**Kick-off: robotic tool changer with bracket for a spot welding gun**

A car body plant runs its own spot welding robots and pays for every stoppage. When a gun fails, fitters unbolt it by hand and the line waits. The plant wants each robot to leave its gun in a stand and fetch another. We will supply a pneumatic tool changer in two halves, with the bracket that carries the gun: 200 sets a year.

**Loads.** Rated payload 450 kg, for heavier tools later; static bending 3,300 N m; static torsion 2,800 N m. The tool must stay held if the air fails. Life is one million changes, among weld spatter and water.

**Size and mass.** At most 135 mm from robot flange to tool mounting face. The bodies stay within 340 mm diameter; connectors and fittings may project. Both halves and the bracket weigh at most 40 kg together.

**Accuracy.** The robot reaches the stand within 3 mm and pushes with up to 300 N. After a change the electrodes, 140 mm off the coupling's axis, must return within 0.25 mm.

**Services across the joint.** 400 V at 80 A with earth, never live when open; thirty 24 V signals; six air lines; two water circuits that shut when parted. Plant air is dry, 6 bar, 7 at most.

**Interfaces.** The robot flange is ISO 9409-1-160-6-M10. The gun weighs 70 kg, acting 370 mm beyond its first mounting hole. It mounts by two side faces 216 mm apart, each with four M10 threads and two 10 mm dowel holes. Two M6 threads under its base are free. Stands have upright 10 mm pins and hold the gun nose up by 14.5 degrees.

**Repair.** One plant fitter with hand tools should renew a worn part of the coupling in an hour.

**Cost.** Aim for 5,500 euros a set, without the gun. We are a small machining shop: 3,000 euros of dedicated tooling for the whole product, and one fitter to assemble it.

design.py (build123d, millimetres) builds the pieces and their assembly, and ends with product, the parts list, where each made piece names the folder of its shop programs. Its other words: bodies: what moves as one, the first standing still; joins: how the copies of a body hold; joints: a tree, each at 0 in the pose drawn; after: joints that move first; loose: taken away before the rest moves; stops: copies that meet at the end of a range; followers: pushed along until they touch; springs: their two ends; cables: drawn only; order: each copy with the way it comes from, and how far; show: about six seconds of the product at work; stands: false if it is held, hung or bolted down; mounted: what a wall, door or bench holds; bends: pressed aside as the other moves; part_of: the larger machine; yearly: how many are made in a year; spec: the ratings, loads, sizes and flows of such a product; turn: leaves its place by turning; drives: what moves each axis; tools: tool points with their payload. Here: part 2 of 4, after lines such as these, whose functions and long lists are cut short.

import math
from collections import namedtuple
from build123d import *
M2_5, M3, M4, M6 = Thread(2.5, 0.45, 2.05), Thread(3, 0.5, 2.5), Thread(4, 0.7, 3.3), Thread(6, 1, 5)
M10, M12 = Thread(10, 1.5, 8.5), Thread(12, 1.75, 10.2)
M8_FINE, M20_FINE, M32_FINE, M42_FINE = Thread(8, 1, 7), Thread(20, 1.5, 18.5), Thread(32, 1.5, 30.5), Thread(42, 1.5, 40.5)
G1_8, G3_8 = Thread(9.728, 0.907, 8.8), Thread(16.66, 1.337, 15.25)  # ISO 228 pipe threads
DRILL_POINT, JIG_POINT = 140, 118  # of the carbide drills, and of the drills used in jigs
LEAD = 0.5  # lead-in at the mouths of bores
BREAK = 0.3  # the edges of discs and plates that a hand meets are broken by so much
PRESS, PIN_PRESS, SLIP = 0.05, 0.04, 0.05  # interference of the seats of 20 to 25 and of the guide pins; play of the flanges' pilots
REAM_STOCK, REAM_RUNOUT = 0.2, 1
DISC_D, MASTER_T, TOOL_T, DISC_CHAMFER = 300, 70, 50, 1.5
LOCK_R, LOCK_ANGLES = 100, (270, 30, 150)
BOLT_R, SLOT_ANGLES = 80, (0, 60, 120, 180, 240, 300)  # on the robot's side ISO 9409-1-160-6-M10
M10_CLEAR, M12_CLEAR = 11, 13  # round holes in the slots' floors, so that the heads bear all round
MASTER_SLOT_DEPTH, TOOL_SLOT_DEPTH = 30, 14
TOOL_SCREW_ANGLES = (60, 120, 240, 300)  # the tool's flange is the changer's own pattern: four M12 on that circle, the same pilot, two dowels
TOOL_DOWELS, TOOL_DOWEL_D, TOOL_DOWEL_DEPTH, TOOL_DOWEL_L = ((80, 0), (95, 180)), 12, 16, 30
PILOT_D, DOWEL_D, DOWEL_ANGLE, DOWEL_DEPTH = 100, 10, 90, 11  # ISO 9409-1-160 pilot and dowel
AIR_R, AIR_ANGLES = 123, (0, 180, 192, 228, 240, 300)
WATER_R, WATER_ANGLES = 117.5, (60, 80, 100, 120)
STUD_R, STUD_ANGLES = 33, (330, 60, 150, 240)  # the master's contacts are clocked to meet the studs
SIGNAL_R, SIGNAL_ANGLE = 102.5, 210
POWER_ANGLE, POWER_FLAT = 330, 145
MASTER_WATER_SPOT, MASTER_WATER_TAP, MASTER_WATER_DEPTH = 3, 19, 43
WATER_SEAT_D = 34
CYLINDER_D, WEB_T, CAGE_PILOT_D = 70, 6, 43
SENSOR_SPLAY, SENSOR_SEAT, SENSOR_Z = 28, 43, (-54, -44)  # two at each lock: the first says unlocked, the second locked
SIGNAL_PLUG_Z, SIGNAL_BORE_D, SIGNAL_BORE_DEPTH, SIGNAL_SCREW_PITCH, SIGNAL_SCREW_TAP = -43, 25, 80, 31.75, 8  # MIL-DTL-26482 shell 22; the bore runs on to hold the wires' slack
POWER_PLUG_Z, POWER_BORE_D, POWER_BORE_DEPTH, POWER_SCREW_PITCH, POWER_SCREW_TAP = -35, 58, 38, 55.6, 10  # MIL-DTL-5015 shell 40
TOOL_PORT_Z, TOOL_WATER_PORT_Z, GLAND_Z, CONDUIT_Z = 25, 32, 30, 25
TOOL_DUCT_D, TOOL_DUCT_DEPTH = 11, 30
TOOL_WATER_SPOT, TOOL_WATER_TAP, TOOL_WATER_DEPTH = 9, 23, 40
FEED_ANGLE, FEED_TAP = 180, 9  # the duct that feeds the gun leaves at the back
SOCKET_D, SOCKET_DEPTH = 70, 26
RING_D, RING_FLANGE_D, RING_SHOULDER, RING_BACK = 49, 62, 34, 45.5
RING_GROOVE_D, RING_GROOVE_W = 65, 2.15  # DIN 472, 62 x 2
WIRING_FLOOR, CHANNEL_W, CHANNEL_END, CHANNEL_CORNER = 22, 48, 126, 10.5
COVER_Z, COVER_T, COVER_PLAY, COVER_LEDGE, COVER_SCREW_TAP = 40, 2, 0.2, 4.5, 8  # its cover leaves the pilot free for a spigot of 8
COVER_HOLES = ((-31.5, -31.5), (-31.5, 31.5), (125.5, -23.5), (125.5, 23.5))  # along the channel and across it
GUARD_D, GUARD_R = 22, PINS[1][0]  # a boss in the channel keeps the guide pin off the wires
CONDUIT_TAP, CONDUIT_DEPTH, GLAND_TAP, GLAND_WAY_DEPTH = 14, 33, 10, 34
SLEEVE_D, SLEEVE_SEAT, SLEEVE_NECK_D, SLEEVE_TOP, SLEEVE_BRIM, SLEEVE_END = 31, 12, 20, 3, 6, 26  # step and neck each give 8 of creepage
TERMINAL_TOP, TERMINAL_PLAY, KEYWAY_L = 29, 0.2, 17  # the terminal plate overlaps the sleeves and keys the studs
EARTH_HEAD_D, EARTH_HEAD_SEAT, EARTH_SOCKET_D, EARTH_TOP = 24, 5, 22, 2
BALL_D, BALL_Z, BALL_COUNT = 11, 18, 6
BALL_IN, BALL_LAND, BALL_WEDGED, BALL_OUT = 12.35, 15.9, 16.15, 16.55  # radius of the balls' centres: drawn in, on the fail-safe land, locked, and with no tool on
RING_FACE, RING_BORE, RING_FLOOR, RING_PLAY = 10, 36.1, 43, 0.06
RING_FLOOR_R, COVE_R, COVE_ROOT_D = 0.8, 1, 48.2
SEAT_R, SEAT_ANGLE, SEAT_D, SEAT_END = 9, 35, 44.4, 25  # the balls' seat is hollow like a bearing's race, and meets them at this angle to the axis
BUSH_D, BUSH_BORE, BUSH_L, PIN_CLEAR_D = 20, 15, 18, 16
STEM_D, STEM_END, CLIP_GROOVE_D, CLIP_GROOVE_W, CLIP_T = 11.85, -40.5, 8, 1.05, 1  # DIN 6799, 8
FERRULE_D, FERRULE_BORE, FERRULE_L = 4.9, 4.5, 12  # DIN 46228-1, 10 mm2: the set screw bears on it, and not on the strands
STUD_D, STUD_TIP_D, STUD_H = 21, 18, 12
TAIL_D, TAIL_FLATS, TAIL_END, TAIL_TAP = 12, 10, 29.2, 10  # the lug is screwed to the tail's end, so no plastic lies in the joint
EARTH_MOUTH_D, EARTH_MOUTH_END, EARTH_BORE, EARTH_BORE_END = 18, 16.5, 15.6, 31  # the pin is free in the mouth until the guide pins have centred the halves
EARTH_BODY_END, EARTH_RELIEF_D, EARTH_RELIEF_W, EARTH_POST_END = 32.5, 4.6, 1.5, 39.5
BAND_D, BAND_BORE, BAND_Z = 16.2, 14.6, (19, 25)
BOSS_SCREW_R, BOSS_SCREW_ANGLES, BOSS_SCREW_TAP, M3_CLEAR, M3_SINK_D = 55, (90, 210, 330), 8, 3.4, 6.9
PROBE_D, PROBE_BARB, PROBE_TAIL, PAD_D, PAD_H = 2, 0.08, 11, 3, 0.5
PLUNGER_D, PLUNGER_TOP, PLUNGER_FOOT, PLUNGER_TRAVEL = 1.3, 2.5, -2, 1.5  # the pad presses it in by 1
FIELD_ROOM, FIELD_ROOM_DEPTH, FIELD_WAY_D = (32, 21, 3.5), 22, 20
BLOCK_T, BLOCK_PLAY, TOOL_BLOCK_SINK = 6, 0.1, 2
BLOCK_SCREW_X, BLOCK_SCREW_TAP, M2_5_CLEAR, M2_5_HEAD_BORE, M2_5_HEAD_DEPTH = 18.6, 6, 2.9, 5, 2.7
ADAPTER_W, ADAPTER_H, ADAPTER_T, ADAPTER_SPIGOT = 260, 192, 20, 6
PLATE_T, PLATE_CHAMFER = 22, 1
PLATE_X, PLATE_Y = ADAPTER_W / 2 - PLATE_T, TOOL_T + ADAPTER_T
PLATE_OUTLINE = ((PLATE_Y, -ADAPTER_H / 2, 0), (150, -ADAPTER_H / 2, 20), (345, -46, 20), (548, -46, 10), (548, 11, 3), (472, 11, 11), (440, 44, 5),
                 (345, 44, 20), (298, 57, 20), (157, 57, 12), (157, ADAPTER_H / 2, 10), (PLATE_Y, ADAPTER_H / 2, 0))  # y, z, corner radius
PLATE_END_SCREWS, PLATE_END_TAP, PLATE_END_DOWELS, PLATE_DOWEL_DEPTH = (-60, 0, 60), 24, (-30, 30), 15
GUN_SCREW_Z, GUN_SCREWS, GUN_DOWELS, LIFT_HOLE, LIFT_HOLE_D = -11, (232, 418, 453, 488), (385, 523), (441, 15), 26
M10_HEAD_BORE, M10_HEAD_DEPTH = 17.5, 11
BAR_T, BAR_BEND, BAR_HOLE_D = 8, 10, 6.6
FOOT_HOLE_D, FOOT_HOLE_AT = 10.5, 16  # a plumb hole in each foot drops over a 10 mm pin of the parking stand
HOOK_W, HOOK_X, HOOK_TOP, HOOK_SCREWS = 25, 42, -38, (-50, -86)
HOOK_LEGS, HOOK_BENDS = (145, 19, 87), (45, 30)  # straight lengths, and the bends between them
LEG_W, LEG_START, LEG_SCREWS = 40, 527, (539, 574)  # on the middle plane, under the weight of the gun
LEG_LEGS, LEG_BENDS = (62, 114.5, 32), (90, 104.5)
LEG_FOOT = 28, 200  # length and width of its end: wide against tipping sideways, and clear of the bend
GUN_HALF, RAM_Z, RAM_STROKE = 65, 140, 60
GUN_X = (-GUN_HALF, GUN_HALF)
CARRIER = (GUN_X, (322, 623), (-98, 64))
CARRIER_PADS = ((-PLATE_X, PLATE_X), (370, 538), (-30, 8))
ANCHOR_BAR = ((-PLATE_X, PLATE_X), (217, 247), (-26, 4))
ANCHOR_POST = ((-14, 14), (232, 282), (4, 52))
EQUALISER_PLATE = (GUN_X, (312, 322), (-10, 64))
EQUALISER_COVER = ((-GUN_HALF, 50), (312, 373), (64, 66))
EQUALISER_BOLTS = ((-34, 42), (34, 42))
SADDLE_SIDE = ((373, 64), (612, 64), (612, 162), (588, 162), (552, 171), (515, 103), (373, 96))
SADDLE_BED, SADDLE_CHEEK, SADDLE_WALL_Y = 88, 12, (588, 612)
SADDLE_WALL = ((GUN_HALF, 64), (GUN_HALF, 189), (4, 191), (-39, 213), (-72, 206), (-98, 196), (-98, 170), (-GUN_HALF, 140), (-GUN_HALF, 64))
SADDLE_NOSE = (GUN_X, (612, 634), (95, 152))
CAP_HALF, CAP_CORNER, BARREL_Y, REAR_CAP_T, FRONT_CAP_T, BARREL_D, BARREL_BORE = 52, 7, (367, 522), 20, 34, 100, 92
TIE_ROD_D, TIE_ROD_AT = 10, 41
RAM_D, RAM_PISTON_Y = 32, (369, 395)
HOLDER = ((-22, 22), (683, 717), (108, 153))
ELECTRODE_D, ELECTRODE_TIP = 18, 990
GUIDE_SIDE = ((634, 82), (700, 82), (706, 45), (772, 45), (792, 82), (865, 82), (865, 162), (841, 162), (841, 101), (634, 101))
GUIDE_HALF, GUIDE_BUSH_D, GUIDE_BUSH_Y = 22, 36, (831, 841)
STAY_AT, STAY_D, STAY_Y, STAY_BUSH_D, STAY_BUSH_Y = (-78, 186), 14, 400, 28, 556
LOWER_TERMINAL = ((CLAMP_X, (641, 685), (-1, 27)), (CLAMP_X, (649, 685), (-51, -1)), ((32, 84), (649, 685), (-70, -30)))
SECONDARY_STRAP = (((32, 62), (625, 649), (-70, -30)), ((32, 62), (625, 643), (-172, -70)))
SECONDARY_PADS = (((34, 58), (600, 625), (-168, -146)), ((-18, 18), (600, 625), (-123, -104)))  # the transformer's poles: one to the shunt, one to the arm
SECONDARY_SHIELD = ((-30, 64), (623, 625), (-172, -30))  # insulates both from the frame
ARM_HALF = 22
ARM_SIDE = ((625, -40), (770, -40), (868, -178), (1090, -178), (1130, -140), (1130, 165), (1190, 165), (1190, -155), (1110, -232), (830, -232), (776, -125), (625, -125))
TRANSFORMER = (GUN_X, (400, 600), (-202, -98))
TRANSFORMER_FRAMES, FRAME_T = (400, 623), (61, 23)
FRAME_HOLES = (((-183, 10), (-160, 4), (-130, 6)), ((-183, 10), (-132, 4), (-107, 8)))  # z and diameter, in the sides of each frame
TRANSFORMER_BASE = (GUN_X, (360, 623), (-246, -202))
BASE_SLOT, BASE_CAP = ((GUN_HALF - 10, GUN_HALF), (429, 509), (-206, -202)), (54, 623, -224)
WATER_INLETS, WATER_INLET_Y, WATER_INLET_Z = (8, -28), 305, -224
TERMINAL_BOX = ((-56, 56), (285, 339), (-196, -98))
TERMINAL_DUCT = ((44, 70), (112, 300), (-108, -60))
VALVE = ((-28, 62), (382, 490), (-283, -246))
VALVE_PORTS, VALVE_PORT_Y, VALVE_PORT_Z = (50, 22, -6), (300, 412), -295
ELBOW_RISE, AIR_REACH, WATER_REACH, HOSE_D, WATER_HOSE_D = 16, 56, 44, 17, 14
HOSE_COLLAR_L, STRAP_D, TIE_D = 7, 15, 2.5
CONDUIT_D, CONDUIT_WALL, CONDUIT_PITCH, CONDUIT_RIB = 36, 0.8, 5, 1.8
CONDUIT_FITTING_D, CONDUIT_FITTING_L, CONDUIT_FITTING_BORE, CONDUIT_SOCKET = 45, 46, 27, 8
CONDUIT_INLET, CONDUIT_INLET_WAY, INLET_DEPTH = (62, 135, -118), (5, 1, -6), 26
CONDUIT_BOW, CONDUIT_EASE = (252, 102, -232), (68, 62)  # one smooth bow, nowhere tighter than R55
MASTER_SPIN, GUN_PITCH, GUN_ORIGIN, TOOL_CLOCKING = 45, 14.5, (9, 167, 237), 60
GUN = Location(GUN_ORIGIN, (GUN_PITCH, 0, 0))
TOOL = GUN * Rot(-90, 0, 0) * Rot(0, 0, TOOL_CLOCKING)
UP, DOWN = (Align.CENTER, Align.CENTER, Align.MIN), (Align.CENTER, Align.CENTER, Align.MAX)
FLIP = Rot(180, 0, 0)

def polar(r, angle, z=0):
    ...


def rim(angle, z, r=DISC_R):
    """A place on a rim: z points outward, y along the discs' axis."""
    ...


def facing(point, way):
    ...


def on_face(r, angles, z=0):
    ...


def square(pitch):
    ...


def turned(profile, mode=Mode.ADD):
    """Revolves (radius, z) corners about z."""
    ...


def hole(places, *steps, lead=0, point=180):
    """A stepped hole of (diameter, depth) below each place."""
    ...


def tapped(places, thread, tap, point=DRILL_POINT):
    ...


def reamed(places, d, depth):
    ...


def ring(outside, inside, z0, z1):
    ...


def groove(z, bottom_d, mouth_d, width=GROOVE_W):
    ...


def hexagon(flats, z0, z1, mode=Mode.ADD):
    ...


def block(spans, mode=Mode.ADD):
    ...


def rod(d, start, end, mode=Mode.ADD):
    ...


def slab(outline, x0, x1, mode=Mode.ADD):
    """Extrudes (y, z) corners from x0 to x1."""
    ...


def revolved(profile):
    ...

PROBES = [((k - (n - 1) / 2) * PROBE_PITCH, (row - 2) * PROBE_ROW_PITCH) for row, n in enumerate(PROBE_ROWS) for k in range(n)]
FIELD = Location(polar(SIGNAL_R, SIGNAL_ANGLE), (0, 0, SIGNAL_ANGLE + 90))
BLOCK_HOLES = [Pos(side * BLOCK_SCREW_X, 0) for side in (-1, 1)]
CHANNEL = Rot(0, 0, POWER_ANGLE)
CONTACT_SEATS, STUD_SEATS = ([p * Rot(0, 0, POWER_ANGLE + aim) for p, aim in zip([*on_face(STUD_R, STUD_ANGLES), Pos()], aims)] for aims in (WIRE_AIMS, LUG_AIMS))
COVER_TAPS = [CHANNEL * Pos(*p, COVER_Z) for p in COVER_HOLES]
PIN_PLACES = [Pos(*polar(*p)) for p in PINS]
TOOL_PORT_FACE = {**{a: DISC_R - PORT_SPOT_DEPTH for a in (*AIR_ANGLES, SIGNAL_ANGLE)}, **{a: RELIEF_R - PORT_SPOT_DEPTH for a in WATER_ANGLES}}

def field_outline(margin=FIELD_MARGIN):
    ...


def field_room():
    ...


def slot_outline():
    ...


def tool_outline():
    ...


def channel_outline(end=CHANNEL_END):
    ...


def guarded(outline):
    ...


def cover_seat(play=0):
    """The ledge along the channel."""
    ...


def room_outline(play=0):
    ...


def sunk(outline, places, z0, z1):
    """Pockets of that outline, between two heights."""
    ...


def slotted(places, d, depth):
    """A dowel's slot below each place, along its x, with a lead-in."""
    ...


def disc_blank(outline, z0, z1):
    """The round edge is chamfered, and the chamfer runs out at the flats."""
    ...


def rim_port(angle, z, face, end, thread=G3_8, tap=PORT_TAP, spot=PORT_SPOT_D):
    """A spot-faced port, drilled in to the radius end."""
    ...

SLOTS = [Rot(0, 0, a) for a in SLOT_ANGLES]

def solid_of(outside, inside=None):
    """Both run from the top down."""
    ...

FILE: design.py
# ---------------------------------------------------------------- tool half

def make_tool_body():
    front = lambda places: [p * FLIP for p in places]
    back = lambda places: [Pos(0, 0, TOOL_T) * p for p in places]
    with BuildPart() as body:
        disc_blank(tool_outline(), 0, TOOL_T)
        # lock sockets, with the seats of ring and circlip
        hole(front(on_face(LOCK_R, LOCK_ANGLES)), (SOCKET_D, SOCKET_DEPTH), lead=LEAD)
        hole(back(on_face(LOCK_R, LOCK_ANGLES)), (RING_FLANGE_D, TOOL_T - RING_SHOULDER), lead=LEAD)
        hole(on_face(LOCK_R, LOCK_ANGLES, RING_SHOULDER), (RING_D, RING_SHOULDER - SOCKET_DEPTH), lead=LEAD)
        with Locations(*on_face(LOCK_R, LOCK_ANGLES, RING_BACK)):
            Cylinder(RING_GROOVE_D / 2, RING_GROOVE_W, align=UP, mode=Mode.SUBTRACT)
        hole(front(PIN_PLACES), (BUSH_D, BUSH_L), (PIN_CLEAR_D, TOOL_T), lead=LEAD)
        # the tool's flange
        sunk(slot_outline(), SLOTS, 0, TOOL_SLOT_DEPTH)
        hole(back(on_face(BOLT_R, TOOL_SCREW_ANGLES)), (M12_CLEAR, TOOL_T))
        hole(back([Pos()]), (PILOT_D, TOOL_T - COVER_Z), lead=LEAD)
        reamed(back([Pos(*polar(*p)) for p in TOOL_DOWELS]), TOOL_DOWEL_D, TOOL_DOWEL_DEPTH)
        # power studs, the room and the way of their wires, and the seat of its cover
        hole(front(on_face(STUD_R, STUD_ANGLES)), (SLEEVE_D, SLEEVE_SEAT), (SLEEVE_NECK_D, WIRING_FLOOR), lead=LEAD)
        hole([FLIP], (EARTH_HEAD_D, EARTH_HEAD_SEAT), (EARTH_SOCKET_D, WIRING_FLOOR), lead=LEAD)
        for outline, floor in ((room_outline(), WIRING_FLOOR), (guarded(channel_outline()), WIRING_FLOOR), (guarded(cover_seat()), COVER_Z)):
            sunk(outline, [CHANNEL], floor, TOOL_T)
        tapped(COVER_TAPS, M3, COVER_SCREW_TAP)
        hole([rim(POWER_ANGLE, CONDUIT_Z, POWER_FLAT)], (M32_FINE.d, CONDUIT_TAP), (M32_FINE.core, CONDUIT_DEPTH))
        # air and water ducts
        hole(front(on_face(AIR_R, AIR_ANGLES)), (TOOL_DUCT_D, TOOL_DUCT_DEPTH), point=DRILL_POINT)
        hole(back(on_face(AIR_R, [FEED_ANGLE])), (G1_8.d, FEED_TAP), (G1_8.core, TOOL_T - TOOL_PORT_Z), point=DRILL_POINT)
        hole(front(on_face(WATER_R, WATER_ANGLES)), (WATER_SEAT_D, TOOL_WATER_SPOT), (M20_FINE.d, TOOL_WATER_TAP), (M20_FINE.core, TOOL_WATER_DEPTH), point=DRILL_POINT)
        for r, z, angles in ((AIR_R, TOOL_PORT_Z, AIR_ANGLES), (WATER_R, TOOL_WATER_PORT_Z, WATER_ANGLES)):
            for angle in angles:
                rim_port(angle, z, TOOL_PORT_FACE[angle], r)
        # signal field and its gland
        sunk(field_outline(), [FIELD], 0, BLOCK_T + TOOL_BLOCK_SINK)
        sunk(field_room(), [FIELD], 0, FIELD_ROOM_DEPTH)
        tapped(front([FIELD * p * Pos(0, 0, BLOCK_T + TOOL_BLOCK_SINK) for p in BLOCK_HOLES]), M2_5, BLOCK_SCREW_TAP)
        hole(front([FIELD]), (FIELD_WAY_D, GLAND_WAY_DEPTH), point=DRILL_POINT)
        rim_port(SIGNAL_ANGLE, GLAND_Z, TOOL_PORT_FACE[SIGNAL_ANGLE], SIGNAL_R, M20_FINE, GLAND_TAP)
    return body.part


def on_seat(r):
    """The point of the balls' seat at that radius; the wedged ball touches it at SEAT_ANGLE."""
    across, along, _ = polar(SEAT_R - BALL_D / 2, 90 - SEAT_ANGLE)
    return r, BALL_Z + along - math.sqrt(SEAT_R ** 2 - (r - BALL_WEDGED + across) ** 2)


def lock_ring_profile():
    r, flange, bore, root = (RING_D - RING_PLAY) / 2, RING_FLANGE_D / 2 - 0.15, RING_BORE / 2, SEAT_D / 2
    return ([(r - LEAD, RING_FACE), (r, RING_FACE + LEAD), (r, RING_SHOULDER), (flange, RING_SHOULDER), (flange, RING_BACK)],
            [(bore + LEAD, RING_FACE), (bore, RING_FACE + LEAD), on_seat(bore), on_seat(root), (root, SEAT_END + bore - root), (bore, SEAT_END), (bore, RING_FLOOR)])


def make_lock_ring():
    outside, inside = lock_ring_profile()
    with BuildPart() as cup:
        with BuildSketch(Plane.XZ):
            with BuildLine():
                Polyline(*inside[2::-1], *outside, (0, RING_BACK), (0, RING_FLOOR), *inside[:2:-1])
                RadiusArc(*inside[2:4], -SEAT_R)
            make_face()
        revolve(axis=Axis.Z)
        fillet(cup.edges().filter_by_position(Axis.Z, RING_FLOOR, RING_FLOOR), RING_FLOOR_R)
        with BuildSketch(Plane.XZ):  # where the grinding wheel runs out
            with Locations((COVE_ROOT_D / 2, RING_SHOULDER)):
                SlotOverall(4 * COVE_R, 2 * COVE_R, align=(Align.MIN, Align.MAX))
        revolve(axis=Axis.Z, mode=Mode.SUBTRACT)
    return cup.part


def bush_profile():
    r, bore = (BUSH_D + PRESS) / 2, BUSH_BORE / 2
    return [(r, 0), (r, BUSH_L - 1), (r - LEAD, BUSH_L)], [(bore + 0.8, 0), (bore, 0.8), (bore, BUSH_L)]


def make_guide_bush():
    return revolved(solid_of(*bush_profile()))


def stud_profile():
    r = STUD_D / 2
    return [(STUD_TIP_D / 2, -STUD_H), (r, 3 - STUD_H), (r, SLEEVE_TOP), (TAIL_D / 2, SLEEVE_TOP), (TAIL_D / 2, TAIL_END - 0.3), (TAIL_D / 2 - 0.3, TAIL_END)]


def make_power_stud():
    with BuildPart() as stud:
        turned(solid_of(stud_profile()))
        for side in (-1, 1):
            block((sorted((side * TAIL_FLATS / 2, side * TAIL_D)), (-TAIL_D, TAIL_D), (SLEEVE_END, TAIL_END)), Mode.SUBTRACT)
        tapped([Pos(0, 0, TAIL_END)], M6, TAIL_TAP)
    return stud.part


def stud_sleeve_profile():
    r, neck, bore, boss = SLEEVE_D / 2 - 0.1, SLEEVE_NECK_D / 2 - 0.05, TAIL_D / 2 + 0.05, STUD_D / 2
    return ([(boss, SLEEVE_TOP), (boss, SLEEVE_BRIM), (r, SLEEVE_BRIM), (r, SLEEVE_SEAT), (neck, SLEEVE_SEAT), (neck, SLEEVE_END - LEAD), (neck - LEAD, SLEEVE_END)],
            [(bore, SLEEVE_TOP), (bore, SLEEVE_END)])


def make_stud_sleeve():
    return revolved(solid_of(*stud_sleeve_profile()))


def keyway_outline():
    with BuildSketch() as keyway:
        SlotOverall(KEYWAY_L, TAIL_FLATS + TERMINAL_PLAY, rotation=90)
    return keyway.sketch


PLATE_SEATS = [CHANNEL.inverse() * p for p in STUD_SEATS[:4]]
PLATE_SOCKET_D, PLATE_SOCKET_DEPTH = SLEEVE_NECK_D + TERMINAL_PLAY, SLEEVE_END + TERMINAL_PLAY - WIRING_FLOOR


def make_terminal_plate():
    """Lies on the floor of the wiring room, under the lugs."""
    with BuildPart() as plate:
        extrude(Pos(0, 0, WIRING_FLOOR) * room_outline(TERMINAL_PLAY), TERMINAL_TOP - WIRING_FLOOR)
        hole([p * Pos(0, 0, WIRING_FLOOR) * FLIP for p in PLATE_SEATS], (PLATE_SOCKET_D, PLATE_SOCKET_DEPTH), lead=LEAD)
        sunk(keyway_outline(), PLATE_SEATS, WIRING_FLOOR, TERMINAL_TOP)
        hole([Pos(0, 0, TERMINAL_TOP)], (EARTH_SOCKET_D, TERMINAL_TOP - WIRING_FLOOR))
    return plate.part


def cover_outline():
    with BuildSketch() as outline:
        Circle(PILOT_D / 2 - COVER_PLAY)
        add(cover_seat(COVER_PLAY))
    return outline.sketch


COVER_SINKS = [Pos(*p, COVER_T) for p in COVER_HOLES]


def make_wiring_cover():
    """Bedded in sealant on its ledge, it shuts the live parts in, whatever tool is fitted."""
    with BuildPart() as cover:
        extrude(cover_outline(), COVER_T)
        hole([Pos(GUARD_R, 0, COVER_T)], (GUARD_D + 2 * COVER_PLAY, COVER_T))
        hole(COVER_SINKS, (M3_CLEAR, COVER_T), lead=(M3_SINK_D - M3_CLEAR) / 2)
    return cover.part


def earth_socket_profile():
    head, seat, post, mouth, bore = EARTH_HEAD_D / 2 - 1, (EARTH_SOCKET_D + PRESS) / 2, M6.d / 2, EARTH_MOUTH_D / 2, EARTH_BORE / 2
    return ([(head, EARTH_TOP), (head + 0.8, EARTH_TOP + 0.8), (head + 0.8, EARTH_HEAD_SEAT), (seat, EARTH_HEAD_SEAT), (seat, WIRING_FLOOR - 1), (seat - LEAD, WIRING_FLOOR), (seat - LEAD, EARTH_BODY_END),
             (post, EARTH_BODY_END), (post, EARTH_POST_END - LEAD), (post - LEAD, EARTH_POST_END)],
            [(mouth + LEAD, EARTH_TOP), (mouth, EARTH_TOP + LEAD), (mouth, EARTH_MOUTH_END), (bore, EARTH_MOUTH_END + mouth - bore), (bore, EARTH_BORE_END)])


def make_earth_socket():
    """Its seat in the tool body is bare, and earths it."""
    outside, inside = earth_socket_profile()
    with BuildPart() as socket:
        turned([*outside, (0, EARTH_POST_END), (0, EARTH_BORE_END), *inside[::-1]])
        turned(ring(BAND_D, EARTH_BORE - 1, *BAND_Z), Mode.SUBTRACT)
        groove(EARTH_BODY_END + EARTH_RELIEF_W / 2, EARTH_RELIEF_D, M6.d + 1, EARTH_RELIEF_W)
    return socket.part


# ---------------------------------------------------------------- bracket

ADAPTER = GUN * Pos(0, TOOL_T, 0) * Rot(90, 0, 0)
on_adapter = lambda r, angle: polar(r, -TOOL_CLOCKING - angle)[:2]
ADAPTER_TAPS = [on_adapter(BOLT_R, a) for a in TOOL_SCREW_ANGLES]
ADAPTER_SLOTS, ADAPTER_SLOT_DEPTH = [Rot(0, 0, -TOOL_CLOCKING - a) * Pos(r, 0) for r, a in TOOL_DOWELS], TOOL_DOWEL_L - TOOL_DOWEL_DEPTH + 1
ADAPTER_SCREWS, ADAPTER_DOWELS = ([(side * (PLATE_X + PLATE_T / 2), z) for side in (-1, 1) for z in zs] for zs in (PLATE_END_SCREWS, PLATE_END_DOWELS))
ADAPTER_DOWEL_SEATS = [Pos(*p, -ADAPTER_T) * Rot(0, 0, 90) * FLIP for p in ADAPTER_DOWELS]
END_HOLES, END_SLOTS = ADAPTER_DOWEL_SEATS[::2], ADAPTER_DOWEL_SEATS[1::2]  # a hole and an upright slot for each side plate
ADAPTER_HOOK_TAPS = [(side * HOOK_X, z) for side in (-1, 1) for z in HOOK_SCREWS]
SPIGOT_D = PILOT_D - SLIP


def adapter_outline():
    with BuildSketch() as outline:
        Rectangle(ADAPTER_W, ADAPTER_H)
        chamfer(outline.vertices(), PLATE_CHAMFER)
    return outline.sketch


def make_adapter_plate():
    at = lambda points: [Pos(*p) for p in points]
    with BuildPart() as adapter:
        extrude(adapter_outline(), -ADAPTER_T)
        chamfer(adapter.faces().sort_by(Axis.Z)[0].edges(), LEAD)
        chamfer(adapter.faces().sort_by(Axis.Z)[-1].edges(), BREAK)
        turned([(0, 0), (SPIGOT_D / 2, 0), (SPIGOT_D / 2, ADAPTER_SPIGOT - LEAD), (SPIGOT_D / 2 - LEAD, ADAPTER_SPIGOT), (0, ADAPTER_SPIGOT)])
        hole(at(ADAPTER_TAPS), (M12.d, ADAPTER_T))
        hole(at(ADAPTER_HOOK_TAPS), (M6.d, ADAPTER_T))
        hole(at(ADAPTER_SCREWS), (M10_HEAD_BORE, M10_HEAD_DEPTH), (M10_CLEAR, ADAPTER_T), lead=BREAK)
        hole(END_HOLES, (DOWEL_D, ADAPTER_T), lead=LEAD)
        slotted(END_SLOTS, DOWEL_D, ADAPTER_T)
        hole(ADAPTER_SLOTS, (TOOL_DOWEL_D - REAM_STOCK, ADAPTER_SLOT_DEPTH), point=DRILL_POINT)
        slotted(ADAPTER_SLOTS, TOOL_DOWEL_D, ADAPTER_SLOT_DEPTH)
    return adapter.part


def plate_outline():
    with BuildSketch() as outline:
        Polygon(*[p[:2] for p in PLATE_OUTLINE], align=None)
        for y, z, r in PLATE_OUTLINE:
            if r:
                fillet(outline.vertices().sort_by_distance((y, z, 0))[0], r)
    return outline.sketch


GUN_DOWEL_HOLE, GUN_DOWEL_SLOT = (Pos(y, GUN_SCREW_Z) for y in GUN_DOWELS)  # the hole locates the gun, and the slot only keeps it from turning


def plate_end(zs, hand=1):
    return [facing((PLATE_Y, z, hand * PLATE_T / 2), (-1, 0, 0)) for z in zs]


def side_plate(hand):
    """Lies with its inner face on z = 0; hand is 1 for the right plate and -1 for its mirror image."""
    outer = Pos(0, 0, PLATE_T)
    with BuildPart() as plate:
        extrude(plate_outline(), PLATE_T)
        chamfer(plate.faces().sort_by(Axis.Z)[-1].edges(), PLATE_CHAMFER)
        chamfer(plate.faces().sort_by(Axis.Z)[0].edges(), BREAK)
        hole([outer * Pos(y, GUN_SCREW_Z) for y in GUN_SCREWS], (M10_HEAD_BORE, M10_HEAD_DEPTH), (M10_CLEAR, PLATE_T), lead=BREAK)
        for place, d in ((GUN_DOWEL_HOLE, DOWEL_D), (Pos(*LIFT_HOLE), LIFT_HOLE_D)):
            hole([outer * place, place * FLIP], (d, PLATE_T), lead=LEAD)
        slotted([outer * GUN_DOWEL_SLOT, GUN_DOWEL_SLOT * FLIP], DOWEL_D, PLATE_T)
        tapped(plate_end(PLATE_END_SCREWS), M10, PLATE_END_TAP, JIG_POINT)
        hole(plate_end(PLATE_END_DOWELS), (DOWEL_D, PLATE_DOWEL_DEPTH), lead=LEAD, point=JIG_POINT)
        if hand < 0:
            mirror(about=Plane.XY, mode=Mode.REPLACE)
    return plate.part


def make_right_side_plate():
    return side_plate(1)


def make_left_side_plate():
    return side_plate(-1)


def bar_path(legs, bends):
    with BuildLine(mode=Mode.PRIVATE) as path:
        run = Line((0, BAR_T / 2), (legs[0], BAR_T / 2))
        for leg, bend in zip(legs[1:], bends):
            arc = JernArc(run @ 1, run % 1, BAR_BEND + BAR_T / 2, bend)
            run = Line(arc @ 1, arc @ 1 + (arc % 1) * leg)
    return path.line, run


def foot_hole(legs, bends, level):
    """Over the last leg, square to the floor of the parked gun."""
    foot = bar_path(legs, bends)[1]
    return Plane.XZ.location * Pos(foot @ (1 - FOOT_HOLE_AT / legs[-1])) * Rot(0, 0, level) * Rot(90, 0, 0) * Pos(0, 0, BAR_T)


def bent_bar(width, legs, bends, holes, level, foot=None):
    """Flat bar that starts along x with its underside on z = 0, and bends upward; a foot is a wider end, of that length and width."""
    with BuildPart() as bar:
        with BuildSketch(Plane.XZ):
            trace(bar_path(legs, bends)[0].edges(), line_width=BAR_T)
        extrude(amount=width / 2, both=True)
        if foot:
            with Locations(Plane.XZ.location * Pos(bar_path(legs, bends)[1] @ (1 - foot[0] / 2 / legs[-1])) * Rot(0, 0, level)):
                Box(foot[0], BAR_T, foot[1])
        hole([Pos(x, 0, BAR_T) for x in holes], (BAR_HOLE_D, BAR_T))
        hole([foot_hole(legs, bends, level)], (FOOT_HOLE_D, 2 * BAR_T))
    return bar.part


HOOK_HOLES, LEG_HOLES = [HOOK_TOP - z for z in HOOK_SCREWS], [y - LEG_START for y in LEG_SCREWS]
HOOK_LEVEL, LEG_LEVEL = 90 + GUN_PITCH, 180 + GUN_PITCH  # from each bar's first leg to the floor


def make_parking_hook():
    return bent_bar(HOOK_W, HOOK_LEGS, HOOK_BENDS, HOOK_HOLES, HOOK_LEVEL)


def make_rear_leg():
    return bent_bar(LEG_W, LEG_LEGS, LEG_BENDS, LEG_HOLES, LEG_LEVEL, LEG_FOOT)


# ---------------------------------------------------------------- standard parts

CAP_HEADS = {2.5: (4.5, 2), 6: (10, 5), 10: (16, 8), 12: (18, 10)}  # ISO 4762: head and key
PAN_HEADS = {3: (5.6, 2.4), 4: (8, 3.1)}  # ISO 7045: head and its height


def make_cap_screw(d, length):
    (head, key), tip = CAP_HEADS[d], min(0.6, 0.12 * d)
    with BuildPart() as screw:
        turned([(0, -length), (d / 2 - tip, -length), (d / 2, tip - length), (d / 2, 0), (head / 2, 0), (head / 2, 0.9 * d), (head / 2 - 0.1 * d, d), (0, d)])
        hexagon(key, 0.45 * d, d, Mode.SUBTRACT)
    return screw.part


def make_pan_screw(d, length):
    head, high = PAN_HEADS[d]
    with BuildPart() as screw:
        turned([(0, -length), (0.38 * d, -length), (d / 2, 0.12 * d - length), (d / 2, 0), (head / 2, 0), (head / 2, 0.45 * high), (0.29 * head, high), (0, high)])
        with Locations((0, 0, high)):
            Box(d, 0.2 * d, high, mode=Mode.SUBTRACT)
            Box(0.2 * d, d, high, mode=Mode.SUBTRACT)
    return screw.part


def make_countersunk_screw(d, length, key):
    head = 1.12 * d
    with BuildPart() as screw:
        turned([(0, -length), (0.4 * d, -length), (d / 2, 0.1 * d - length), (d / 2, d / 2 - head), (head, 0), (0, 0)])
        hexagon(key, -0.44 * d, 0, Mode.SUBTRACT)
    return screw.part


def make_grub(d, length, key):
    with BuildPart() as screw:
        turned([(0, -length), (d / 2 - 0.6, -length), (d / 2, 0.6 - length), (d / 2, 0), (0, 0)])
        hexagon(key, -length / 2, 0, Mode.SUBTRACT)
    return screw.part


def make_nut(d, flats, high):
    with BuildPart() as nut:
        hexagon(flats, 0, high)
        turned([(d / 2, 0), (flats / 2, 0), (0.6 * flats, 0.08 * flats), (0.6 * flats, high - 0.08 * flats), (flats / 2, high), (d / 2, high)], Mode.INTERSECT)
    return nut.part


def make_dowel(d, length):
    r, end = d / 2, 0.1 * d
    return revolved([(0, 0), (r - end, 0), (r, end), (r, length - end), (r - end, length), (0, length)])


def make_o_ring(bore, cord):
    with BuildPart() as seal:
        Torus((bore + cord) / 2, cord / 2)
    return seal.part


def make_ball():
    with BuildPart() as ball:
        Sphere(BALL_D / 2)
    return ball.part


def make_circlip(groove_d, thick, width, lug, eye, gap):
    """DIN 472, as sprung into its groove."""
    r = groove_d / 2
    eyes = [(side * (gap / 2 + eye), -math.sqrt((r - lug + eye) ** 2 - (gap / 2 + eye) ** 2)) for side in (-1, 1)]
    with BuildPart() as clip:
        with BuildSketch():
            Circle(r)
            with Locations((0, -0.2 * width)):
                Circle(r - 0.8 * width, mode=Mode.SUBTRACT)
            with Locations(*eyes):
                Circle(eye)
                Circle(eye / 2, mode=Mode.SUBTRACT)
            Rectangle(gap + 0.2, groove_d, align=(Align.CENTER, Align.MAX), mode=Mode.SUBTRACT)
        extrude(amount=thick)
    return clip.part


def make_e_clip():
    with BuildPart() as clip:
        with BuildSketch():
            Circle(CLIP_GROOVE_D)
            Circle(CLIP_GROOVE_D / 2, mode=Mode.SUBTRACT)
            Rectangle(CLIP_GROOVE_D, 0.84 * CLIP_GROOVE_D, align=(Align.MIN, Align.CENTER), mode=Mode.SUBTRACT)
        extrude(amount=CLIP_T)
    return clip.part


def make_contact_band():
    with BuildPart() as band:
        turned(ring(BAND_D, BAND_BORE, BAND_Z[0] + 0.1, BAND_Z[1] - 0.1))
        block(((0, BAND_D), (-2.5, 2.5), BAND_Z), Mode.SUBTRACT)
    return band.part


def barbed_shank():
    """Only the barb is larger than the hole in the block."""
    r, barb = PROBE_D / 2 - 0.01, (PROBE_D + PROBE_BARB) / 2
    return [(r, 0), (r, -1), (barb, -1), (barb, -2), (r, -3), (r, -PROBE_TAIL), (0, -PROBE_TAIL)]


def make_spring_probe():
    bore, floor = PLUNGER_D / 2 + 0.03, PLUNGER_FOOT - PLUNGER_TRAVEL
    return revolved([(0, floor), (bore, floor), (bore, 0.4), (1.2, 0.4), (1.2, 0), *barbed_shank()])


def make_probe_plunger():
    r = PLUNGER_D / 2
    return revolved([(0, PLUNGER_TOP), (r / 2, PLUNGER_TOP), (r, PLUNGER_TOP - r / 2), (r, PLUNGER_FOOT), (0, PLUNGER_FOOT)])


def make_contact_pad():
    return revolved([(0, PAD_H), (PAD_D / 2, PAD_H), (PAD_D / 2, 0), *barbed_shank()])


# The couplings come with an O-ring under the flange, and open each other as the nose goes home: it pushes the socket's ring-shaped poppet back, and the socket's fixed stem lifts the plug's poppet.
COUPLING_HEX, COUPLING_FLANGE_D, COUPLING_FLANGE_T, COUPLING_NOSE_D, COUPLING_NOSE_H, POPPET_D = 24, 30, 1.5, 14, 10, 10
COUPLING_FLOAT, LIP_SEAL_D, LIP_SEAL_Z = 0.5, 17, (-6.7, -4.2)  # only a lip seal touches the nose, so the couplings never guide the halves
POPPET_LIFT, POPPET_TRAVEL, SOCKET_POPPET_T = 3, 4, 3  # lift with the halves coupled; it starts once the lip seal is on the nose
VALVE_STEM_D, VALVE_EDGE, BRIDGE_T, PLUG_CHAMBER_D = 4, 0.7, 2, 12.5
VALVE_HEAD_D, VALVE_FACE = POPPET_D - 2 * COUPLING_FLOAT, POPPET_LIFT - COUPLING_NOSE_H


def make_water_socket():
    nose, end = COUPLING_NOSE_D / 2 + COUPLING_FLOAT, 3 - MASTER_WATER_TAP
    with BuildPart() as socket:
        hexagon(COUPLING_HEX, -MASTER_WATER_SPOT, 2.5)
        turned(ring(COUPLING_FLANGE_D, POPPET_D, -MASTER_WATER_SPOT, COUPLING_FLANGE_T - MASTER_WATER_SPOT))
        turned(ring(M20_FINE.d, POPPET_D, end, -MASTER_WATER_SPOT))
        turned([(0, 2.5), (10.5, 2.5), (nose, -3.4), (nose, end), (0, end)], Mode.SUBTRACT)
        turned(ring(LIP_SEAL_D, POPPET_D, *LIP_SEAL_Z), Mode.SUBTRACT)
        block(((-nose, nose), (-BRIDGE_T / 2, BRIDGE_T / 2), (end, end + BRIDGE_T)))
        turned(solid_of([(VALVE_HEAD_D / 2, VALVE_FACE), (VALVE_HEAD_D / 2, VALVE_FACE - VALVE_EDGE), (VALVE_STEM_D / 2, VALVE_FACE - VALVE_EDGE - 1), (VALVE_STEM_D / 2, end)]))
    return socket.part


def make_socket_poppet():
    return revolved(ring(COUPLING_NOSE_D + 2 * COUPLING_FLOAT - SLIP, VALVE_HEAD_D + SLIP, VALVE_FACE - SOCKET_POPPET_T, VALVE_FACE))


def make_socket_seal():
    (low, high), heel, lip = LIP_SEAL_Z, COUPLING_NOSE_D / 2 + COUPLING_FLOAT, COUPLING_NOSE_D / 2 - COUPLING_FLOAT - 0.05
    return revolved([(LIP_SEAL_D / 2, low), (LIP_SEAL_D / 2, high), (heel, high), (lip, low + 0.7), (lip, low + 0.4), (heel, low)])


def make_water_plug():
    nose, bore, end = COUPLING_NOSE_D / 2, POPPET_D / 2, TOOL_WATER_TAP - 3
    with BuildPart() as plug:
        hexagon(COUPLING_HEX, 3, TOOL_WATER_SPOT)
        turned(ring(COUPLING_FLANGE_D, POPPET_D, TOOL_WATER_SPOT - COUPLING_FLANGE_T, TOOL_WATER_SPOT))
        turned([(0, -COUPLING_NOSE_H), (nose - 0.7, -COUPLING_NOSE_H), (nose, 0.7 - COUPLING_NOSE_H), (nose, -3), (M20_FINE.d / 2, 3), (M20_FINE.d / 2, end), (0, end)])
        turned([(0, -COUPLING_NOSE_H), (bore, -COUPLING_NOSE_H), (bore, end), (0, end)], Mode.SUBTRACT)
        turned(ring(PLUG_CHAMBER_D, POPPET_D, VALVE_EDGE - COUPLING_NOSE_H, end), Mode.SUBTRACT)
    return plug.part


def make_plug_poppet():
    return revolved([(0, 0), (POPPET_D / 2, 0), (POPPET_D / 2, 2), (VALVE_STEM_D / 2, 3), (VALVE_STEM_D / 2, 5), (0, 5)])

SENSOR_BODY_L, SENSOR_L, SENSOR_THREAD_L = 30, 49, SENSOR_SEAT - CYLINDER_D / 2 - 0.2
SEAL_D, SEAL_WEB, SEAL_BORE, SEAL_T, SEAL_LIP = 14, 10.6, 8.7, 1, 0.15  # bonded seal M8
SENSOR_HEAD, SENSOR_LEAD_AT, SENSOR_LEAD_D = 9, 6.8, 2.5


def make_seal_ring():
    return revolved(ring(SEAL_D, SEAL_WEB, 0, SEAL_T))


def make_seal_lip():
    r, web = SEAL_BORE / 2, SEAL_WEB / 2
    side = [(r, 0.3 * SEAL_T), (r + 0.25, -SEAL_LIP), (r + 0.5, -SEAL_LIP), (web, 0)]
    return revolved([*side, *((x, SEAL_T - z) for x, z in side[::-1])])


def make_sensor_body():
    r, flange = M8_FINE.d / 2, SEAL_D / 2 + 0.25
    with BuildPart() as sensor:
        turned([(0, -SENSOR_THREAD_L), (r, -SENSOR_THREAD_L), (r, SEAL_T), (flange, SEAL_T), (flange, 4), (8.3, 4), (8.3, SENSOR_BODY_L - 1), (7.3, SENSOR_BODY_L), (0, SENSOR_BODY_L)])
        for side in (-1, 1):  # spanner flats, beyond the rim
            block((sorted((side * 7.5, side * 9)), (-9, 9), (20, 27)), Mode.SUBTRACT)
    return sensor.part


def make_rear_sensor():
    """Short enough to lie within its pocket; the lead leaves a swivelling cap sideways."""
    r = M8_FINE.d / 2
    with BuildPart() as sensor:
        turned([(0, -SENSOR_THREAD_L), (r, -SENSOR_THREAD_L), (r, SEAL_T), (SEAL_D / 2, SEAL_T), (SEAL_D / 2, 2), (5, 2), (5, SENSOR_HEAD), (0, SENSOR_HEAD)])
        hexagon(12, 2, 5)
    return sensor.part


def make_sensor_plug():
    with BuildPart() as plug:  # M12 A, four pins
        turned([(0, SENSOR_BODY_L), (7, SENSOR_BODY_L), (7, 35), (5, 35), (5, 38), (6, 38), (6, SENSOR_L), (5, SENSOR_L), (5, 41), (0, 41)])
        with Locations((0, 0, 41)), PolarLocations(2.5, 4, 45):
            Cylinder(0.5, 6, align=UP)
    return plug.part


def flange(side, thick, pitch, clear):
    with BuildSketch() as plate:
        RectangleRounded(side, side, (side - pitch) / 2)
        with Locations(*square(pitch)):
            Circle(clear / 2, mode=Mode.SUBTRACT)
    extrude(plate.sketch, thick)


SIGNAL_FLANGE_T, POWER_FLANGE_T, SIGNAL_REAR, POWER_REAR, POWER_SHELL_D = 2.5, 4, 10, 14, 63.5


def make_signal_socket():
    with BuildPart() as socket:
        flange(39.7, SIGNAL_FLANGE_T, SIGNAL_SCREW_PITCH, 3.2)
        turned([(0, -SIGNAL_REAR), (15, -SIGNAL_REAR), (15, 0), (15.9, 0), (15.9, 20), (14, 20), (14, 4), (0, 4)])
        for angle in (90, 210, 330):  # bayonet pins
            rod(2.2, polar(15, angle, 16), polar(17.2, angle, 16))
    return socket.part


def make_signal_insert():
    with BuildPart() as insert:
        turned([(0, 4), (14, 4), (14, 12), (0, 12)])
        with Locations(*[(0.7 * x, 1.15 * y, 12) for x, y in PROBES], *(polar(12, a, 12) for a in (0, 90, 180, 270))):
            Cylinder(0.6, 6, align=UP)
    return insert.part


def make_power_socket():
    with BuildPart() as socket:
        flange(69.9, POWER_FLANGE_T, POWER_SCREW_PITCH, 4.5)
        turned([(0, -POWER_REAR), (28.5, -POWER_REAR), (28.5, 0), (POWER_SHELL_D / 2, 0), (POWER_SHELL_D / 2, 24), (0, 24)])
    return socket.part


def make_plug_nut():
    with BuildPart() as nut:
        turned([(POWER_SHELL_D / 2, 8), (33, 8), (34, 9), (34, 34), (33, 34), (33, 36), (34, 36), (34, 39), (33, 40), (POWER_SHELL_D / 2, 40)])
        with BuildSketch(Plane.XY.offset(12)):  # straight knurl
            with PolarLocations(34, 60):
                Rectangle(0.7, 0.7, rotation=45)
        extrude(amount=19, mode=Mode.SUBTRACT)
    return nut.part


def make_plug_shell():
    r = POWER_SHELL_D / 2
    return revolved([(0, 24), (r, 24), (r, 66), (30.5, 70), (28.5, 73), (26, 74), (26, 79), (21, 79), (21, 87), (0, 87)])


def make_plug_clamp():
    with BuildPart() as clamp:
        turned([(21, 79), (29.5, 79), (30.5, 80), (30.5, 94), (28.5, 96), (21, 96)])
        with BuildSketch(Plane.XY.offset(79)):  # flutes for the fingers
            with PolarLocations(30.9, 8, 22.5):
                Circle(1.2)
        extrude(amount=17, mode=Mode.SUBTRACT)
        for side in (-1, 1):  # ears for the cable's saddles
            block(((-4, 4), sorted((side * 22, side * 32)), (92, 112)))
            rod(4.5, (-4, side * 27, 106), (4, side * 27, 106), Mode.SUBTRACT)
    return clamp.part


Lug = namedtuple("Lug", "width thick end tube bore barrel")
BOND_LUG, POWER_LUG, WAVE_T = Lug(10, 1.7, 18, 5.5, 3.8, 8), Lug(11, 2, 20.5, 6.8, 4.8, 9), 0.5  # 6 and 10 mm2


def make_lug(size):
    half, r, neck = size.width / 2, size.tube / 2, size.end - size.barrel
    with BuildPart() as lug:
        Cylinder(half, size.thick, align=UP)
        block(((0, half), (-half, half), (0, size.thick)))
        block(((0, neck + 1), (-r + 0.5, r - 0.5), (0, size.thick)))
        rod(size.tube, (neck - 2, 0, r + 0.1), (size.end, 0, r + 0.1))
        rod(size.bore, (neck, 0, r + 0.1), (size.end, 0, r + 0.1), Mode.SUBTRACT)
        hole([Pos(0, 0, size.thick)], (6.4, size.thick))
    return lug.part


def make_wave_washer():
    return revolved(ring(12, 6.4, 0, WAVE_T))


def make_ferrule():
    return revolved(ring(FERRULE_D, FERRULE_BORE, -FERRULE_L / 2, FERRULE_L / 2))


SIGNAL_CABLE_D, GLAND_H = 13, 22


def make_cable_gland():
    with BuildPart() as gland:
        turned([(0, -7), (M20_FINE.d / 2, -7), (M20_FINE.d / 2, 0), (10.3, 0), (10.3, 15), (11.5, 15), (11, 19), (8, GLAND_H), (0, GLAND_H)])
        hexagon(24, 0, 5.8)
        hexagon(24, 7, 15)
        hole([Pos(0, 0, GLAND_H)], (SIGNAL_CABLE_D, GLAND_H + 7))
    return gland.part


def make_conduit_fitting():
    """A barb in the socket's mouth catches behind a rib of the conduit."""
    r, bore, socket, end = CONDUIT_FITTING_D / 2, CONDUIT_FITTING_BORE / 2, CONDUIT_D / 2 + 0.3, CONDUIT_FITTING_L
    floor = end - CONDUIT_SOCKET
    rib = floor + CONDUIT_PITCH
    with BuildPart() as fitting:
        turned([(bore, -12), (M32_FINE.d / 2, -12), (M32_FINE.d / 2, 0), (r - 3, 0), (r, 4), (r, end - 2), (r - 2, end), (socket, end),
                (CONDUIT_D / 2 - 0.7, rib + 1.2), (socket, rib - 0.2), (socket, floor), (bore, floor)])
        for spans in (((r - 2, r), (-12, 12), (12, 14)), ((r - 2, r), (-12, 12), (36, 38)), ((r - 3.5, r), (-10, -8.5), (12, 38))):  # outline of the locking clip
            block(spans, Mode.SUBTRACT)
    return fitting.part


CONDUIT_START = TOOL * rim(POWER_ANGLE, CONDUIT_Z, POWER_FLAT)
CONDUIT_END = GUN * facing(CONDUIT_INLET, CONDUIT_INLET_WAY)


def conduit_path():
    """In the gun's frame, from the floor of one fitting to that of the other."""
    (a0, a1), (b0, b1) = ([(GUN.inverse() * end * Pos(0, 0, CONDUIT_FITTING_L + dz)).position for dz in (-CONDUIT_SOCKET, 2)] for end in (CONDUIT_START, CONDUIT_END))
    bow = Edge.make_bezier(a1, a1 + (a1 - a0).normalized() * CONDUIT_EASE[0], CONDUIT_BOW, b1 + (b1 - b0).normalized() * CONDUIT_EASE[1], b1)
    return Wire([Edge.make_line(a0, a1), bow, Edge.make_line(b1, b0)])


def stations(path, count):
    """Planes square to the path, which don't twist along it."""
    across, planes = Vector(0, 1, 0), []
    for k in range(count + 1):
        way = path % (k / count)
        across = (across - way * across.dot(way)).normalized()
        planes.append(Plane(path @ (k / count), across, way))
    return planes


def make_conduit():
    path = conduit_path()
    planes = stations(path, 2 * round(path.length / CONDUIT_PITCH))
    ribs, bores = ([Wire.make_circle(CONDUIT_D / 2 - wall - CONDUIT_RIB * (k % 2), p) for k, p in enumerate(planes)] for wall in (0, CONDUIT_WALL))
    walls = [Face.make_surface_from_curves(a.edge(), b.edge()) for rings in (ribs, bores) for a, b in zip(rings, rings[1:])]
    with BuildPart() as conduit:
        add(Solid(Shell([*walls, Face(ribs[0], [bores[0]]), Face(ribs[-1], [bores[-1]])])), clean=False)
    return conduit.part


FEED_HOSE_D, FEED_FITTING_H, RIM_ELBOW_RISE, RIM_ELBOW_REACH = 8, 22, 14, 24


def make_feed_fitting():
    with BuildPart() as fitting:
        turned([(0, -6), (G1_8.d / 2, -6), (G1_8.d / 2, 0), (7, 0), (7, FEED_FITTING_H), (0, FEED_FITTING_H)])
        hexagon(14, 0, 7)
        hole([Pos(0, 0, FEED_FITTING_H)], (FEED_HOSE_D + 0.2, 16), (6, FEED_FITTING_H + 6))
    return fitting.part


def make_rim_elbow():
    with BuildPart() as elbow:
        turned([(0, -8), (G3_8.d / 2, -8), (G3_8.d / 2, 0), (8, 0), (8, RIM_ELBOW_RISE), (0, RIM_ELBOW_RISE)])
        hexagon(20, 0, 4)
        rod(18, (0, -9, RIM_ELBOW_RISE), (0, RIM_ELBOW_REACH, RIM_ELBOW_RISE))
        rod(8, (0, 0, -8), (0, 0, RIM_ELBOW_RISE), Mode.SUBTRACT)
        rod(12.2, (0, -5, RIM_ELBOW_RISE), (0, RIM_ELBOW_REACH, RIM_ELBOW_RISE), Mode.SUBTRACT)
    return elbow.part


# ---------------------------------------------------------------- the welding gun, a bought tool

def boxed(*boxes):
    with BuildPart() as piece:
        for spans in boxes:
            block(spans)
    return piece.part


def along(d, y0, y1, x=0, z=RAM_Z, mode=Mode.ADD):
    rod(d, (x, y0, z), (x, y1, z), mode)


GUN_TAP = 22
gun_holes = lambda ys: [facing((side * PLATE_X, y, GUN_SCREW_Z), (side, 0, 0)) for side in (-1, 1) for y in ys]


def make_gun_carrier():
    with BuildPart() as carrier:
        block(CARRIER)
        block(CARRIER_PADS)
        hole(gun_holes(GUN_SCREWS[1:]), (M10.d, GUN_TAP))
        hole(gun_holes(GUN_DOWELS), (DOWEL_D, 16))
    return carrier.part


def make_gun_anchor():
    with BuildPart() as anchor:
        block(ANCHOR_BAR)
        block(ANCHOR_POST)
        along(10, ANCHOR_POST[1][1], EQUALISER_PLATE[1][0], z=42)
        along(19, EQUALISER_PLATE[1][0] - 14, EQUALISER_PLATE[1][0], z=42)
        hole(gun_holes(GUN_SCREWS[:1]), (M10.d, GUN_TAP))
    return anchor.part


def make_gun_equaliser_plate():
    face = EQUALISER_PLATE[1][0]
    with BuildPart() as plate:
        block(EQUALISER_PLATE)
        block(EQUALISER_COVER)
        for x, z in EQUALISER_BOLTS:
            along(32, face - 3, face, x, z)
    return plate.part


def make_gun_bolt():
    with BuildPart() as head:
        turned([(0, 0), (8.5, 0), (8.5, 12), (7.5, 13), (0, 13)])
        hexagon(9, 6, 13, Mode.SUBTRACT)
    return head.part


def make_gun_saddle():
    start, (wall, front) = SADDLE_SIDE[0][0], SADDLE_WALL_Y
    with BuildPart() as saddle:
        block((GUN_X, (start, wall), (CARRIER[2][1], SADDLE_BED)))
        for x in (-GUN_HALF, GUN_HALF - SADDLE_CHEEK):
            slab(SADDLE_SIDE, x, x + SADDLE_CHEEK)
        with BuildSketch(Plane.XZ.offset(-front)):
            Polygon(*SADDLE_WALL, align=None)
        extrude(amount=front - wall, dir=(0, -1, 0))
        block(SADDLE_NOSE)
        block(((-45, 45), (BARREL_Y[1] + FRONT_CAP_T, wall), (SADDLE_BED, 180)))
        along(RAM_D + 1, BARREL_Y[1], SADDLE_NOSE[1][1], mode=Mode.SUBTRACT)
        for x in (-34, 16):  # ways of the equaliser's springs
            along(22, start, start + 30, x, CARRIER[2][1], Mode.SUBTRACT)
        hole([Pos(GUN_HALF - SADDLE_CHEEK / 2, 411, 99)], (6, 6), lead=1)
    return saddle.part


def cylinder_cap(y0, y1):
    with BuildSketch(Plane.XZ.offset(-y1)) as section:
        with Locations((0, RAM_Z)):
            Rectangle(2 * CAP_HALF, 2 * CAP_HALF)
        chamfer(section.vertices(), CAP_CORNER)
    extrude(section.sketch, y1 - y0)


def make_gun_rear_cap():
    face = BARREL_Y[0] - REAR_CAP_T
    with BuildPart() as cap:
        cylinder_cap(face, BARREL_Y[0])
        along(42, face, face + 1.5, mode=Mode.SUBTRACT)
    return cap.part


def make_gun_front_cap():
    with BuildPart() as cap:
        cylinder_cap(BARREL_Y[1], BARREL_Y[1] + FRONT_CAP_T)
        along(RAM_D + 0.1, BARREL_Y[1], BARREL_Y[1] + FRONT_CAP_T, mode=Mode.SUBTRACT)
    return cap.part


def make_gun_barrel():
    with BuildPart() as barrel:
        along(BARREL_D, *BARREL_Y)
        along(BARREL_BORE, *BARREL_Y, mode=Mode.SUBTRACT)
    return barrel.part


def make_gun_tie_rod():
    with BuildPart() as tie:
        along(TIE_ROD_D, *BARREL_Y)
    return tie.part


def make_gun_nut():
    with BuildPart() as nut:
        hexagon(16, 0, 7)
        turned([(0, 7), (5, 7), (5, 9), (4, 10), (0, 10)])
    return nut.part


def tip(y, way):
    """An electrode's cap, which ends at y."""
    with Locations(facing((0, y - way * 8, RAM_Z), (0, way, 0))):
        Cone(ELECTRODE_D / 2, 3, 8, align=UP)


def make_gun_piston_rod():
    with BuildPart() as piston:
        along(BARREL_BORE - 0.1, *RAM_PISTON_Y)
        along(RAM_D, RAM_PISTON_Y[1], HOLDER[1][0])
    return piston.part


def make_gun_electrode():
    with BuildPart() as electrode:
        block(HOLDER)
        along(ELECTRODE_D, HOLDER[1][1], ELECTRODE_TIP - 8)
        tip(ELECTRODE_TIP, 1)
    return electrode.part


def make_gun_guide():
    with BuildPart() as guide:
        slab(GUIDE_SIDE, -GUIDE_HALF, GUIDE_HALF)
        along(ELECTRODE_D + 0.3, GUIDE_BUSH_Y[1], ELECTRODE_TIP, mode=Mode.SUBTRACT)
    return guide.part


def make_gun_guide_bush():
    with BuildPart() as bush:
        along(GUIDE_BUSH_D, GUIDE_BUSH_Y[1] - 4, GUIDE_BUSH_Y[1])
        along(GUIDE_BUSH_D - 9, *GUIDE_BUSH_Y)
        along(ELECTRODE_D + 0.1, *GUIDE_BUSH_Y, mode=Mode.SUBTRACT)
        for x in (-4, 4):  # the eyes of its circlip
            along(3, GUIDE_BUSH_Y[0], GUIDE_BUSH_Y[1] - 2, x, RAM_Z + 15.2, Mode.SUBTRACT)
        block(((-1, 1), (GUIDE_BUSH_Y[0], GUIDE_BUSH_Y[1] - 2), (RAM_Z + 13.6, RAM_Z + GUIDE_BUSH_D / 2)), Mode.SUBTRACT)
    return bush.part


def make_gun_stay():
    with BuildPart() as stay:
        along(STAY_D, STAY_Y, STAY_BUSH_Y, *STAY_AT)
        along(STAY_BUSH_D, STAY_BUSH_Y, SADDLE_WALL_Y[0], *STAY_AT)
    return stay.part


def make_gun_lower_terminal():
    """Brings one pole of the transformer to the shunt."""
    with BuildPart() as terminal:
        for spans in (*LOWER_TERMINAL, *SECONDARY_STRAP, SECONDARY_PADS[0]):
            block(spans)
        hole([facing((103, LOWER_TERMINAL[1][1][0], -20), (0, -1, 0))], (5, 8))
    return terminal.part


def make_gun_arm():
    """Carries the fixed electrode, and the other pole."""
    inner = ARM_SIDE[4][0]
    with BuildPart() as arm:
        slab(ARM_SIDE, -ARM_HALF, ARM_HALF)
        block(SECONDARY_PADS[1])
        along(ELECTRODE_D, ELECTRODE_TIP + RAM_STROKE + 8, inner)
        tip(ELECTRODE_TIP + RAM_STROKE, -1)
    return arm.part


def pad_windows(gap):
    for (x0, x1), ys, (z0, z1) in SECONDARY_PADS:
        block(((x0 - gap, x1 + gap), ys, (z0 - gap, z1 + gap)), Mode.SUBTRACT)


def make_gun_shield():
    with BuildPart() as shield:
        block(SECONDARY_SHIELD)
        pad_windows(0)
    return shield.part


def make_gun_frame(front):
    """An end frame of the transformer."""
    end = TRANSFORMER_FRAMES[front]
    with BuildPart() as frame:
        block((GUN_X, (end - FRAME_T[front], end), TRANSFORMER[2]))
        for z, d in FRAME_HOLES[front]:
            hole([facing((side * GUN_HALF, end - 12, z), (side, 0, 0)) for side in (-1, 1)], (d, 12), lead=0.2 * d)
        if front:
            pad_windows(2)
    return frame.part


LEG_TAPS = [facing((0, y, TRANSFORMER_BASE[2][0]), (0, 0, -1)) for y in LEG_SCREWS]


def make_gun_base():
    with BuildPart() as base:
        block(TRANSFORMER_BASE)
        block(BASE_SLOT, Mode.SUBTRACT)
        hole(LEG_TAPS, (M6.d, 18))
    return base.part


def make_gun_base_cap():
    return revolved([(0, 0), (10, 0), (10, 15), (7, 19), (0, 19)])


def make_gun_base_screw():
    with BuildPart() as screw:
        turned([(0, 0), (14, 0), (14, 2), (10, 5), (0, 5)])
        hexagon(8, 2, 5, Mode.SUBTRACT)
    return screw.part


def make_gun_cover_screw():
    with BuildPart() as screw:
        turned([(0, 0), (6, 0), (6, 4), (5, 5), (0, 5)])
        hexagon(5, 2, 5, Mode.SUBTRACT)
    return screw.part


def make_gun_water_inlet():
    length = TRANSFORMER_BASE[1][0] - WATER_INLET_Y
    with BuildPart() as inlet:
        turned([(0, 0), (8, 0), (8, length), (0, length)])
        hexagon(21, 0, 10)
        hexagon(21, length - 22, length - 4)
    return inlet.part


def make_gun_valve():
    """Three spool housings side by side."""
    (x0, x1), ys, (z0, z1) = VALVE
    with BuildPart() as valve:
        block(VALVE)
        for k in (1, 2):
            seam = x0 + k * (x1 - x0) / 3
            block(((seam - 0.5, seam + 0.5), ys, (z0, z1)), Mode.SUBTRACT)
        block(((x0, x1), (ys[0] + 1, ys[1] - 1), (z0, z1)))
    return valve.part


def make_gun_terminal_box():
    with BuildPart() as box:
        block(TERMINAL_BOX)
        block(TERMINAL_DUCT)
        inlet = facing(CONDUIT_INLET, CONDUIT_INLET_WAY)
        with Locations(inlet):
            Cylinder(CONDUIT_FITTING_D / 2, 34, align=DOWN)
        hole([inlet], (M32_FINE.d, 14), (M32_FINE.core, INLET_DEPTH))
    return box.part


def make_gun_valve_port():
    (y0, y1), z = VALVE_PORT_Y, VALVE_PORT_Z
    with BuildPart() as port:
        block(((-10, 10), (y1 - 20, y1), (z - 8, VALVE[2][0])))
        along(17, y1 - 50, y1 - 20, z=z)
        along(22, y0 + HOSE_COLLAR_L, y1 - 50, z=z)
        with BuildSketch(Plane.XZ.offset(50 - y1)):
            with Locations((0, z)):
                RegularPolygon(12, 6, major_radius=False, rotation=30)
        extrude(amount=24)
    return port.part


def make_gun_valve_collar():
    with BuildPart() as collar:
        along(HOSE_D + 9, VALVE_PORT_Y[0], VALVE_PORT_Y[0] + HOSE_COLLAR_L, z=VALVE_PORT_Z)
    return collar.part
